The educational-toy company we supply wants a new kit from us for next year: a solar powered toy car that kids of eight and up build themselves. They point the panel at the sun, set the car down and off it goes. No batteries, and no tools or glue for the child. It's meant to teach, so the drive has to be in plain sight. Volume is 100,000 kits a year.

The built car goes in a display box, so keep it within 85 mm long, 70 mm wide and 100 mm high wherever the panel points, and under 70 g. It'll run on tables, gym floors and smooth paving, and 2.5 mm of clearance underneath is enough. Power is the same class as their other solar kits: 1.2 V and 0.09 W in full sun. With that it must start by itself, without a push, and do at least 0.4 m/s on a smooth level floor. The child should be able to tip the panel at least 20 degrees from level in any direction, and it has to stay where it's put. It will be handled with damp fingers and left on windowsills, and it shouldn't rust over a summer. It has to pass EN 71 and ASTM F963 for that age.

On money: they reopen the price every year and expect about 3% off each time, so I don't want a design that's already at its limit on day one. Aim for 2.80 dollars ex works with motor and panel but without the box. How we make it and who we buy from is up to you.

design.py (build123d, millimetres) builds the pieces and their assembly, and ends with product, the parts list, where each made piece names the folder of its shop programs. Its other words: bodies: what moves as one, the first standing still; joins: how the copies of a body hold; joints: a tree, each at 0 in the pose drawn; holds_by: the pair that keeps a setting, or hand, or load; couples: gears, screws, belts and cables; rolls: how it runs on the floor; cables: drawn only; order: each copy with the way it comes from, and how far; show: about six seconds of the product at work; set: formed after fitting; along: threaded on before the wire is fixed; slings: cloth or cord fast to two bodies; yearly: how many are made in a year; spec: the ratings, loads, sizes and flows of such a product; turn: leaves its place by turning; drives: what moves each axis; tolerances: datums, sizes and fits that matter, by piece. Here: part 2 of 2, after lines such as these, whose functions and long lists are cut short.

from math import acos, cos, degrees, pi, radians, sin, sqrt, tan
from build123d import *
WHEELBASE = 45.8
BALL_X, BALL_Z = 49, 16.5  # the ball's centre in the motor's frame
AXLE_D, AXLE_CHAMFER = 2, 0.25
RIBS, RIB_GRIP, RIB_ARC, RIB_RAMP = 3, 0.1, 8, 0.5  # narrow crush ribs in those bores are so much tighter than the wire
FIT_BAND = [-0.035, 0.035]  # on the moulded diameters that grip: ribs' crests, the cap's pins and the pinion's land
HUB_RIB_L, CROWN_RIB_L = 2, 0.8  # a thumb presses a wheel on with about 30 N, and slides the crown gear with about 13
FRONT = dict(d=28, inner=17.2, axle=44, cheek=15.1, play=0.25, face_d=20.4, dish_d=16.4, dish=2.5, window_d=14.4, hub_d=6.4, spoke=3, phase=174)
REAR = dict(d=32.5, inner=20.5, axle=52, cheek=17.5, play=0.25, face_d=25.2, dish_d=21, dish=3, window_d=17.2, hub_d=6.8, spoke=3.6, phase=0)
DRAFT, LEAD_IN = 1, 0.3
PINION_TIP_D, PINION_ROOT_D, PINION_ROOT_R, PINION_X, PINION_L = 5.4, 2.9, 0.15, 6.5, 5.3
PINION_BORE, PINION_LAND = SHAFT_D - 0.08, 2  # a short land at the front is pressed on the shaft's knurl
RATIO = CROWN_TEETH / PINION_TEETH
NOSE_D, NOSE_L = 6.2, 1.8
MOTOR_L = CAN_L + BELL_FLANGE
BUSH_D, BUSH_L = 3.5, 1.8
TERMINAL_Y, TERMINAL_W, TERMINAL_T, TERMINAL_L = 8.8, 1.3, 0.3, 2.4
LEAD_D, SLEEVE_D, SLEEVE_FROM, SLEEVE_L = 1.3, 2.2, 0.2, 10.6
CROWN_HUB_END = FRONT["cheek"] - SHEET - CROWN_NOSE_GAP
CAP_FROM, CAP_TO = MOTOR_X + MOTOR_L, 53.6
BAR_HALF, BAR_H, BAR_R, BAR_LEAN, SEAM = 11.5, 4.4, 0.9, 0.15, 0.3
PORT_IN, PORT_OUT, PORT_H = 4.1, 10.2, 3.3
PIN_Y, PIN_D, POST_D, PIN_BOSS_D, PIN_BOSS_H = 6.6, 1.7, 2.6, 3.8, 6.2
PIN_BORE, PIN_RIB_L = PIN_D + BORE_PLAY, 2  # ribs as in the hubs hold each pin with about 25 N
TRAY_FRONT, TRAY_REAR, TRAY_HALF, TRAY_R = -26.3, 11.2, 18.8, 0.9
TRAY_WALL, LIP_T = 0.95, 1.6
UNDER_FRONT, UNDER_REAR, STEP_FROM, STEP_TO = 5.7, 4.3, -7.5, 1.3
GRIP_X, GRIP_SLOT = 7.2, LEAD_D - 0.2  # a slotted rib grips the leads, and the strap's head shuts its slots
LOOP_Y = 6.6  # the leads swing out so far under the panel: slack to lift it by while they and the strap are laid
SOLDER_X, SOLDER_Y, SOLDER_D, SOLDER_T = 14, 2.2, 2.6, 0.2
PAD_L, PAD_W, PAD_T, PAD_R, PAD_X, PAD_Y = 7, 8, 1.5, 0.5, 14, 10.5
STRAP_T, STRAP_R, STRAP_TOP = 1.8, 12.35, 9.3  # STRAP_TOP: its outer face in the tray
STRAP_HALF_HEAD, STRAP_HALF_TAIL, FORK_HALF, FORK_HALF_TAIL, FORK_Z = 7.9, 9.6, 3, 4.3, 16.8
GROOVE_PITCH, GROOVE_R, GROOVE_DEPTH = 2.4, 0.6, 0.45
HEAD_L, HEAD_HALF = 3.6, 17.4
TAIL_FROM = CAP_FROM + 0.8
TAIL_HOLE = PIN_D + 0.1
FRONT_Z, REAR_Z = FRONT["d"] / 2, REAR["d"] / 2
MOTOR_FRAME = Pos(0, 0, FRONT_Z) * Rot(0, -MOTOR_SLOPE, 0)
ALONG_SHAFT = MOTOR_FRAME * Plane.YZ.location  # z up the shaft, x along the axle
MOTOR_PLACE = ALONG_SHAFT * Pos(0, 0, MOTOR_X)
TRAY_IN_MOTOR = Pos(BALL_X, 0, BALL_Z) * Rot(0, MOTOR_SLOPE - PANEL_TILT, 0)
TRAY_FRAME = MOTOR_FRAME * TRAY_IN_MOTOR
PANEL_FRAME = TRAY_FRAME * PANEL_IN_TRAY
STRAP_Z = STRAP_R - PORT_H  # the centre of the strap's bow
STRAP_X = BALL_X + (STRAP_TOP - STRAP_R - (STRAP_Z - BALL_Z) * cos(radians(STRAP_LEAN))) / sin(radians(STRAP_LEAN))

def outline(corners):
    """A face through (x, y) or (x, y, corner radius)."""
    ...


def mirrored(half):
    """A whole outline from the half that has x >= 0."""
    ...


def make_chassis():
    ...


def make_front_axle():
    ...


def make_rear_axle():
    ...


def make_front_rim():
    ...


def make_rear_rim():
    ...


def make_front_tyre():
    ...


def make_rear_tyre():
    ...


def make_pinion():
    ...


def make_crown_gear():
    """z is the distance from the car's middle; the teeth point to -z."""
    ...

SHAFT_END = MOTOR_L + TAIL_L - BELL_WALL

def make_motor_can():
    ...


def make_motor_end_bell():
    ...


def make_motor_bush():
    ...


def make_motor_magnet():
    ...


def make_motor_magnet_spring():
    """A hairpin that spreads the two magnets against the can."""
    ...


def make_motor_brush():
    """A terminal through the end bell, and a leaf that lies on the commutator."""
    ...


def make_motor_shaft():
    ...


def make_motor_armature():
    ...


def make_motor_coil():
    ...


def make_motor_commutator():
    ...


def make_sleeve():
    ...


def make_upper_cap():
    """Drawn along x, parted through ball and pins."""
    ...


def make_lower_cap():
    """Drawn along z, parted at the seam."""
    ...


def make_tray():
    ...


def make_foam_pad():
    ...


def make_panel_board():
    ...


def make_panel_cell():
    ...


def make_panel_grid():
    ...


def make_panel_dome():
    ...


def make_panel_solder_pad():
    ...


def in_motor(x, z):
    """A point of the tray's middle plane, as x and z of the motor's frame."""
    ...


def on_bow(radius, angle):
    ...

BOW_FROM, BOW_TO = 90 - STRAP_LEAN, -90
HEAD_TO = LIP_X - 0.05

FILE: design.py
def make_strap():
    # moulded in its bow rather than flat
    inner = STRAP_R - STRAP_T
    step = degrees(GROOVE_PITCH / inner)
    with BuildPart() as strap:
        with BuildSketch(Plane.XZ):
            with BuildLine():
                for radius in (STRAP_R, inner):
                    start, tail = in_motor(HEAD_TO - 1, STRAP_TOP - STRAP_R + radius), (TAIL_FROM, STRAP_Z - radius)
                    Line(start, on_bow(radius, BOW_FROM))
                    ThreePointArc(on_bow(radius, BOW_FROM), on_bow(radius, 0), on_bow(radius, BOW_TO))
                    Line(on_bow(radius, BOW_TO), tail)
                Line(in_motor(HEAD_TO - 1, STRAP_TOP), in_motor(HEAD_TO - 1, STRAP_TOP - STRAP_T))
                Line((TAIL_FROM, STRAP_Z - STRAP_R), (TAIL_FROM, STRAP_Z - inner))
            make_face()
            # grooves leave ribs on the inner face
            sunk = inner + GROOVE_DEPTH - GROOVE_R
            with Locations([on_bow(sunk, BOW_TO + k * step) for k in range(int((BOW_FROM - BOW_TO) / step) + 1)]):
                Circle(GROOVE_R, mode=Mode.SUBTRACT)
            with Locations([(STRAP_X - k * GROOVE_PITCH, STRAP_Z - sunk) for k in range(1, int((STRAP_X - CAP_TO) / GROOVE_PITCH) + 2)]):
                Circle(GROOVE_R, mode=Mode.SUBTRACT)
        extrude(amount=BAR_HALF, both=True)
        # it widens from head to tails, and forks into two arms
        with BuildSketch(Plane.YZ.offset(CAP_FROM)):
            add(outline(mirrored([(STRAP_HALF_TAIL, -PORT_H - 1), (STRAP_HALF_TAIL, STRAP_Z), (STRAP_HALF_HEAD, STRAP_Z + inner - 1), (STRAP_HALF_HEAD, STRAP_Z + 2 * STRAP_R)])))
            add(outline(mirrored([(FORK_HALF_TAIL, -PORT_H - 2), (FORK_HALF_TAIL, STRAP_Z - 3, 20), (FORK_HALF, FORK_Z, FORK_HALF - 0.3)])), mode=Mode.SUBTRACT)
        extrude(amount=4 * STRAP_R, mode=Mode.INTERSECT)
        # the head hooks behind the tray's lips
        with BuildSketch(Plane(TRAY_IN_MOTOR).offset(STRAP_TOP)):
            with Locations((HEAD_TO, 0)):
                RectangleRounded(HEAD_L, 2 * HEAD_HALF, 0.5, align=(Align.MAX, Align.CENTER))
        extrude(amount=-STRAP_T)
        with Locations((BALL_X, PIN_Y, STRAP_T / 2 - PORT_H), (BALL_X, -PIN_Y, STRAP_T / 2 - PORT_H)):
            Cylinder(TAIL_HOLE / 2, 2 * STRAP_T, mode=Mode.SUBTRACT)
    return strap.part


# ---------------------------------------------------------------- assembly
def wheel_place(x, wheel, side):
    """side: -1 is the car's left."""
    return Pos(x, side * wheel["inner"], wheel["d"] / 2) * Rot(-side * 90, 0, 0) * Rot(0, 0, wheel["phase"])


def at(frame, x=0.0, y=0.0, z=0.0):
    return [round(v, 3) for v in (frame * Pos(x, y, z)).position]


def way(frame, x=0.0, y=0.0, z=0.0):
    return [round(v, 5) for v in (frame * Pos(x, y, z)).position - frame.position]


def lead(side, colour):
    """From a solder pad under the panel in a loop to the tray's grip, out under the strap, down the inside of its arm and through the sleeve to a terminal."""
    radius, floor = STRAP_R - STRAP_T - LEAD_D / 2 - 0.05, UNDER_REAR + TRAY_WALL
    points = [
        ["panel", at(PANEL_FRAME, SOLDER_X, side * SOLDER_Y, -SOLDER_T - LEAD_D / 2), way(TRAY_FRAME, 1)],
        ["panel", at(TRAY_FRAME, STEP_TO - 3.5, side * LOOP_Y, floor + 2.1), way(TRAY_FRAME, 1)],
        ["panel", at(TRAY_FRAME, GRIP_X, side * SOLDER_Y, floor + 1.3), way(TRAY_FRAME, 1)],
        ["panel", at(TRAY_FRAME, TRAY_REAR, side * (SOLDER_Y + 0.6), floor + 1.3), way(TRAY_FRAME, 1, side * 0.4, 0.1)]]
    for angle, y, spread in ((35, 7.2, 0.5), (-10, 9, 0.05), (-55, 9, 0)):
        x, z = on_bow(radius, angle)
        points.append(["chassis", at(MOTOR_FRAME, x, side * y, z), way(MOTOR_FRAME, sin(radians(angle)), side * spread, -cos(radians(angle)))])
    for x in (SLEEVE_FROM + SLEEVE_L, TERMINAL_L):
        points.append(["chassis", at(MOTOR_FRAME, CAP_FROM + x, side * TERMINAL_Y), way(MOTOR_FRAME, -1)])
    return {"d": LEAD_D, "finish": colour, "through": points}


if __name__ == "__main__":
    front_rim, rear_rim, front_tyre, rear_tyre = make_front_rim(), make_rear_rim(), make_front_tyre(), make_rear_tyre()
    bush, magnet, brush, coil = make_motor_bush(), make_motor_magnet(), make_motor_brush(), make_motor_coil()
    sleeve, foam_pad, solder_pad = make_sleeve(), make_foam_pad(), make_panel_solder_pad()
    assembly = Compound(children=[
        MOTOR_FRAME * make_chassis(),  # Chassis-1
        Pos(0, 0, FRONT_Z) * Rot(-90, 0, 0) * make_front_axle(),  # Front axle-1
        Pos(WHEELBASE, 0, REAR_Z) * Rot(-90, 0, 0) * make_rear_axle(),  # Rear axle-1
        *[wheel_place(0, FRONT, side) * front_rim for side in (-1, 1)],  # Front rim
        *[wheel_place(0, FRONT, side) * front_tyre for side in (-1, 1)],  # Front tyre
        *[wheel_place(WHEELBASE, REAR, side) * rear_rim for side in (-1, 1)],  # Rear rim
        *[wheel_place(WHEELBASE, REAR, side) * rear_tyre for side in (-1, 1)],  # Rear tyre
        MOTOR_FRAME * Rot(-90, 0, 0) * make_crown_gear(),  # Crown gear-1
        ALONG_SHAFT * Pos(0, 0, PINION_X) * make_pinion(),  # Pinion-1
        MOTOR_PLACE * make_motor_can(),  # Motor can-1
        MOTOR_PLACE * make_motor_end_bell(),  # Motor end bell-1
        *[MOTOR_PLACE * Pos(0, 0, z) * bush for z in (-NOSE_L, SHAFT_END - BUSH_L)],  # Motor bush
        *[MOTOR_PLACE * Rot(0, 0, turn) * magnet for turn in (90, 270)],  # Motor magnet
        *[MOTOR_PLACE * Rot(0, 0, turn) * brush for turn in (180, 0)],  # Motor brush
        MOTOR_PLACE * make_motor_magnet_spring(),  # Motor magnet spring-1
        MOTOR_PLACE * make_motor_shaft(),  # Motor shaft-1
        MOTOR_PLACE * make_motor_armature(),  # Motor armature-1
        *[MOTOR_PLACE * Rot(0, 0, turn) * coil for turn in (0, 120, 240)],  # Motor coil
        MOTOR_PLACE * make_motor_commutator(),  # Motor commutator-1
        *[MOTOR_PLACE * Pos(side * TERMINAL_Y, 0, MOTOR_L + SLEEVE_FROM) * sleeve for side in (-1, 1)],  # Sleeve
        MOTOR_FRAME * make_upper_cap(),  # Upper cap-1
        MOTOR_FRAME * make_lower_cap(),  # Lower cap-1
        MOTOR_FRAME * make_strap(),  # Strap-1
        TRAY_FRAME * make_tray(),  # Tray-1
        *[PANEL_FRAME * Pos(PAD_X, side * PAD_Y, -PAD_T) * foam_pad for side in (-1, 1)],  # Foam pad
        PANEL_FRAME * make_panel_board(),  # Solar panel board-1
        PANEL_FRAME * make_panel_cell(),  # Solar panel cell-1
        PANEL_FRAME * make_panel_grid(),  # Solar panel grid-1
        PANEL_FRAME * make_panel_dome(),  # Solar panel dome-1
        *[PANEL_FRAME * Pos(SOLDER_X, side * SOLDER_Y, 0) * solder_pad for side in (-1, 1)],  # Solar panel solder pad
    ])

MOTOR = "brushed DC solar motor 22.6 x 28, stepped can with two staking notches, knurled shaft 1.5, 1.2 V, 2300 rpm, starts on 0.5 V 30 mA, rubber-bonded ferrite magnets of 0.24 T, 200 turns of 0.13 mm a pole"
PANEL = "small solar panel 1.2 V 0.09 W, 35 x 34 x 2.3, epoxy"
GREY, ORANGE = "#57525a plastic", "#f86a28 plastic"
ROTOR = ["Motor shaft-1", "Motor armature-1", "Motor coil-1", "Motor coil-2", "Motor coil-3", "Motor commutator-1"]
STATOR = ["Motor can-1", "Motor end bell-1", "Motor magnet spring-1", *[f"Motor {part}-{k}" for part in ("bush", "magnet", "brush") for k in (1, 2)]]
PANEL_PARTS = [*[f"Solar panel {part}-1" for part in ("board", "cell", "grid", "dome", "solder pad")], "Solar panel solder pad-2"]
MOTOR_RPM, MOTOR_TORQUE, MOTOR_STALL, MESH_EFFICIENCY = 1760, 0.00025, 0.00032, 0.8  # N m, at the panel's 70 and 85 mA in full sun
LEFT, RIGHT = [0, -1, 0], [0, 1, 0]

product = {
    "name": "Solar toy car",
    "yearly": 100000,
    "pieces": {
        "Chassis": {"folder": "chassis", "material": "steel DC01", "finish": "nickel", "set": True},
        "Front axle": {"folder": "front_axle", "material": "cold-heading steel C10C", "finish": "nickel"},
        "Rear axle": {"folder": "rear_axle", "material": "cold-heading steel C10C", "finish": "nickel"},
        "Front rim": {"folder": "front_rim", "material": "ABS", "finish": GREY},
        "Rear rim": {"folder": "rear_rim", "material": "ABS", "finish": GREY},
        "Front tyre": {"folder": "front_tyre", "material": "TPE", "finish": ORANGE},
        "Rear tyre": {"folder": "rear_tyre", "material": "TPE", "finish": ORANGE},
        "Crown gear": {"folder": "crown_gear", "material": "acetal (POM)", "finish": "#fb7424 plastic"},
        "Pinion": {"folder": "pinion", "material": "acetal (POM)", "finish": "#f2d22e plastic"},
        "Upper cap": {"folder": "upper_cap", "material": "ABS", "finish": GREY},
        "Lower cap": {"folder": "lower_cap", "material": "ABS", "finish": GREY},
        "Tray": {"folder": "tray", "material": "ABS", "finish": GREY},
        "Strap": {"folder": "strap", "material": "TPE", "finish": ORANGE},
        "Foam pad": {"folder": "foam_pad", "material": "foam", "finish": "black foam"},
        "Motor can": {"bought": MOTOR, "material": "steel", "finish": "zinc steel", "grams": 7},
        "Motor end bell": {"bought": MOTOR, "material": "PA6", "finish": "#e6e2e8 plastic", "grams": 0.8},
        "Motor bush": {"bought": MOTOR, "material": "sintered bronze", "finish": "bronze", "grams": 0.1},
        "Motor magnet": {"bought": MOTOR, "material": "bonded ferrite", "finish": "dark grey", "grams": 1.7},
        "Motor magnet spring": {"bought": MOTOR, "material": "spring steel", "finish": "steel", "grams": 0.07},
        "Motor brush": {"bought": MOTOR, "material": "phosphor bronze", "finish": "brass", "grams": 0.05},
        "Motor shaft": {"bought": MOTOR, "material": "steel", "finish": "steel", "grams": 0.55},
        "Motor armature": {"bought": MOTOR, "material": "electrical steel", "finish": "steel", "grams": 4.2},
        "Motor coil": {"bought": MOTOR, "material": "copper", "finish": "copper", "grams": 0.6},
        "Motor commutator": {"bought": MOTOR, "material": "copper", "finish": "copper", "grams": 0.15},
        "Sleeve": {"bought": "heat-shrink sleeve 2.4 x 10", "material": "rubber", "finish": "black rubber", "grams": 0.03},
        "Solar panel board": {"bought": PANEL, "material": "fibreglass and epoxy", "finish": "#141a1a plastic", "grams": 1.6},
        "Solar panel cell": {"bought": PANEL, "material": "silicon", "finish": "#2a2460 plastic", "grams": 0.5},
        "Solar panel grid": {"bought": PANEL, "material": "silver", "finish": "tinned", "grams": 0.03},
        "Solar panel dome": {"bought": PANEL, "material": "epoxy", "finish": "clear", "grams": 1.4},
        "Solar panel solder pad": {"bought": PANEL, "material": "tinned copper", "finish": "tinned", "grams": 0.01},
    },
    "bodies": {
        "chassis": ["Chassis-1"],
        "front axle": ["Front axle-1", "Crown gear-1", "Front rim-1", "Front rim-2", "Front tyre-1", "Front tyre-2"],
        "rear axle": ["Rear axle-1", "Rear rim-1", "Rear rim-2", "Rear tyre-1", "Rear tyre-2"],
        "rotor": [*ROTOR, "Pinion-1"],
        "panel": ["Tray-1", "Foam pad-1", "Foam pad-2", *PANEL_PARTS],
    },
    "joins": [
        *[[f"{end} rim-{k}", f"{end} axle-1", "press"] for end in ("Front", "Rear") for k in (1, 2)],
        *[[f"{end} tyre-{k}", f"{end} rim-{k}", "press"] for end in ("Front", "Rear") for k in (1, 2)],  # stretched on
        ["Crown gear-1", "Front axle-1", "press"],
        ["Pinion-1", "Motor shaft-1", "press"],
        ["Motor can-1", "Chassis-1", "press"],  # the clasp's wings spring on to the can
        ["Chassis-1", "Motor end bell-1", "stake"],  # the clasp's tab, folded over
        ["Tray-1", "Upper cap-1", "snap"],  # the jaws' lips spring over the ball
        ["Upper cap-1", "Lower cap-1", "press"],  # pins in ribbed bores; the two halves then hook on the motor's end bell
        *[[f"Sleeve-{k}", f"Motor brush-{k}", "press"] for k in (1, 2)],  # shrunk on with heat
        *[[f"Solar panel {part}-1", "Solar panel board-1", "glue"] for part in ("cell", "dome")],  # potted by the panel's maker
        *[[f"Foam pad-{k}", other, "glue"] for k in (1, 2) for other in ("Tray-1", "Solar panel board-1")],  # self-adhesive
    ],
    "tolerances": {
        **{name: {"features": [{"at": [0, 0, wheel["axle"] / 2 - wheel["inner"] - HUB_RIB_L / 2], "d": AXLE_D - RIB_GRIP, "size": FIT_BAND}]}
           for name, wheel in (("Front rim", FRONT), ("Rear rim", REAR))},
        "Crown gear": {"features": [{"at": [0, 0, CROWN_HUB_END - LEAD_IN - CROWN_RIB_L / 2], "d": AXLE_D - RIB_GRIP, "size": FIT_BAND}]},
        "Pinion": {"features": [{"at": [0, 0, PINION_LAND / 2], "d": PINION_BORE, "size": FIT_BAND}]},
        **{name: {"features": [{"at": [BALL_X, side * PIN_Y, PIN_RIB_L / 2 - PIN_BOSS_H], "d": d, "size": FIT_BAND} for side in (1, -1)]}
           for name, d in (("Upper cap", PIN_D), ("Lower cap", PIN_D - RIB_GRIP))},
    },
    "joints": [
        {"name": "front axle", "type": "hinge", "on": "chassis", "moves": "front axle", "at": [0, 0, FRONT_Z], "axis": LEFT},
        {"name": "rear axle", "type": "hinge", "on": "chassis", "moves": "rear axle", "at": [WHEELBASE, 0, REAR_Z], "axis": LEFT},
        {"name": "motor", "type": "hinge", "on": "chassis", "moves": "rotor", "at": at(MOTOR_PLACE), "axis": way(MOTOR_FRAME, 1)},
        # Tilt is sideways, until the stalk nears a jaw's lip; lean is nose down, until the tray nears the clasp.
        # Nothing hard ends the turn: strap and leads wind up
        {"name": "panel", "type": "ball", "on": "chassis", "moves": "panel", "at": at(TRAY_FRAME), "axis": way(TRAY_FRAME, z=1),
         "range": {"tilt": [-32, 32], "lean": [-38, 38], "turn": [-45, 45]}, "holds_by": ["Tray-1", "Upper cap-1"]},
    ],
    "couples": [{"follows": "motor", "drive": "front axle", "ratio": RATIO, "between": ["Pinion-1", "Crown gear-1"]}],
    "drives": [{"joint": "front axle", "by": ["Motor can-1", "Motor shaft-1"], "rated": round(MOTOR_TORQUE * RATIO * MESH_EFFICIENCY, 4),
                "peak": round(MOTOR_STALL * RATIO * MESH_EFFICIENCY, 4), "speed": round(MOTOR_RPM * 6 / RATIO), "brake": False}],
    "rolls": {"along": [-1, 0, 0], "driven_by": "front axle",
              "wheels": [["front axle", "Front tyre-1", "Front tyre-2"], ["rear axle", "Rear tyre-1", "Rear tyre-2"]]},
    "slings": [["Strap-1", "chassis", "panel"]],
    # One rail: the panel, 1.2 V and 75 mA in full sun, feeds the motor directly. The red lead runs from the plus pad to the right
    # terminal, the black lead from the left terminal back to the minus pad. There is no switch or driver: shade stops the car.
    "cables": [lead(-1, "black plastic"), lead(1, "red plastic")],
    "order": [
        {"put": ["Chassis-1"]},
        {"group": "rear left", "steps": [{"put": ["Rear rim-1"]}, {"put": ["Rear tyre-1"], "from": LEFT, "travel": 12}, {"put": ["Rear axle-1"], "from": RIGHT, "travel": 12}]},
        {"put": ["@rear left"], "from": LEFT, "travel": 50},
        {"group": "rear right", "steps": [{"put": ["Rear rim-2"]}, {"put": ["Rear tyre-2"], "from": RIGHT, "travel": 12}]},
        {"put": ["@rear right"], "from": RIGHT, "travel": 12},
        {"put": ["Crown gear-1"], "from": [-1, 0, 0], "travel": 25},  # held in the fingers, its hub at the right cheek, while the axle goes through
        {"group": "front left", "steps": [{"put": ["Front rim-1"]}, {"put": ["Front tyre-1"], "from": LEFT, "travel": 12}, {"put": ["Front axle-1"], "from": RIGHT, "travel": 12}]},
        {"put": ["@front left"], "from": LEFT, "travel": 45},
        {"group": "front right", "steps": [{"put": ["Front rim-2"]}, {"put": ["Front tyre-2"], "from": RIGHT, "travel": 12}]},
        {"put": ["@front right"], "from": RIGHT, "travel": 12},
        # Panel and motor come joined by their leads. The leads are pressed into the empty tray's grip, and the strap's head goes over them.
        {"group": "top", "steps": [
            {"put": ["Tray-1"]},
            {"put": ["Strap-1"], "from": way(TRAY_FRAME, z=1), "travel": 8},
            {"put": ["Foam pad-1", "Foam pad-2"], "from": way(PANEL_FRAME, z=1), "travel": 8},
            {"put": PANEL_PARTS, "from": way(TRAY_FRAME, z=1), "travel": 10}]},
        # The kit's maker shrinks the sleeves on when it solders the leads.
        {"group": "wired motor", "steps": [{"put": [*STATOR, *ROTOR]}, {"put": ["Sleeve-1", "Sleeve-2"], "from": way(MOTOR_FRAME, 1), "travel": 6}]},
        {"group": "drive", "steps": [
            {"put": ["@wired motor"]},
            {"put": ["Pinion-1"], "from": way(MOTOR_FRAME, -1), "travel": 8},
            {"put": ["Upper cap-1"], "from": way(MOTOR_FRAME, z=1), "travel": 20},
            {"put": ["@top"], "from": way(TRAY_FRAME, z=1), "travel": 12},  # the strap's soft tails are bent back for this, and then laid on the pins
            {"put": ["Lower cap-1"], "from": way(MOTOR_FRAME, z=-1), "travel": 14}]},
        {"put": ["@drive"], "from": way(MOTOR_FRAME, 1), "travel": 40},  # then the tab is folded, and the crown gear slid to set the end play
    ],
    "show": [
        {"move": {"panel.tilt": 24, "panel.lean": -8, "panel.turn": -10}, "seconds": 0.8},
        {"move": {"panel.tilt": -20, "panel.lean": 0, "panel.turn": 15}, "seconds": 0.9},
        {"move": {"panel.tilt": 0, "panel.lean": 20, "panel.turn": 0}, "seconds": 0.8},
        {"move": {"front axle": 720}, "seconds": 3.5, "steady": True},
    ],
    "spec": {"grams": 60, "volts": 1.2, "watts": 0.09, "size": [76, 60, 68.5]},
}
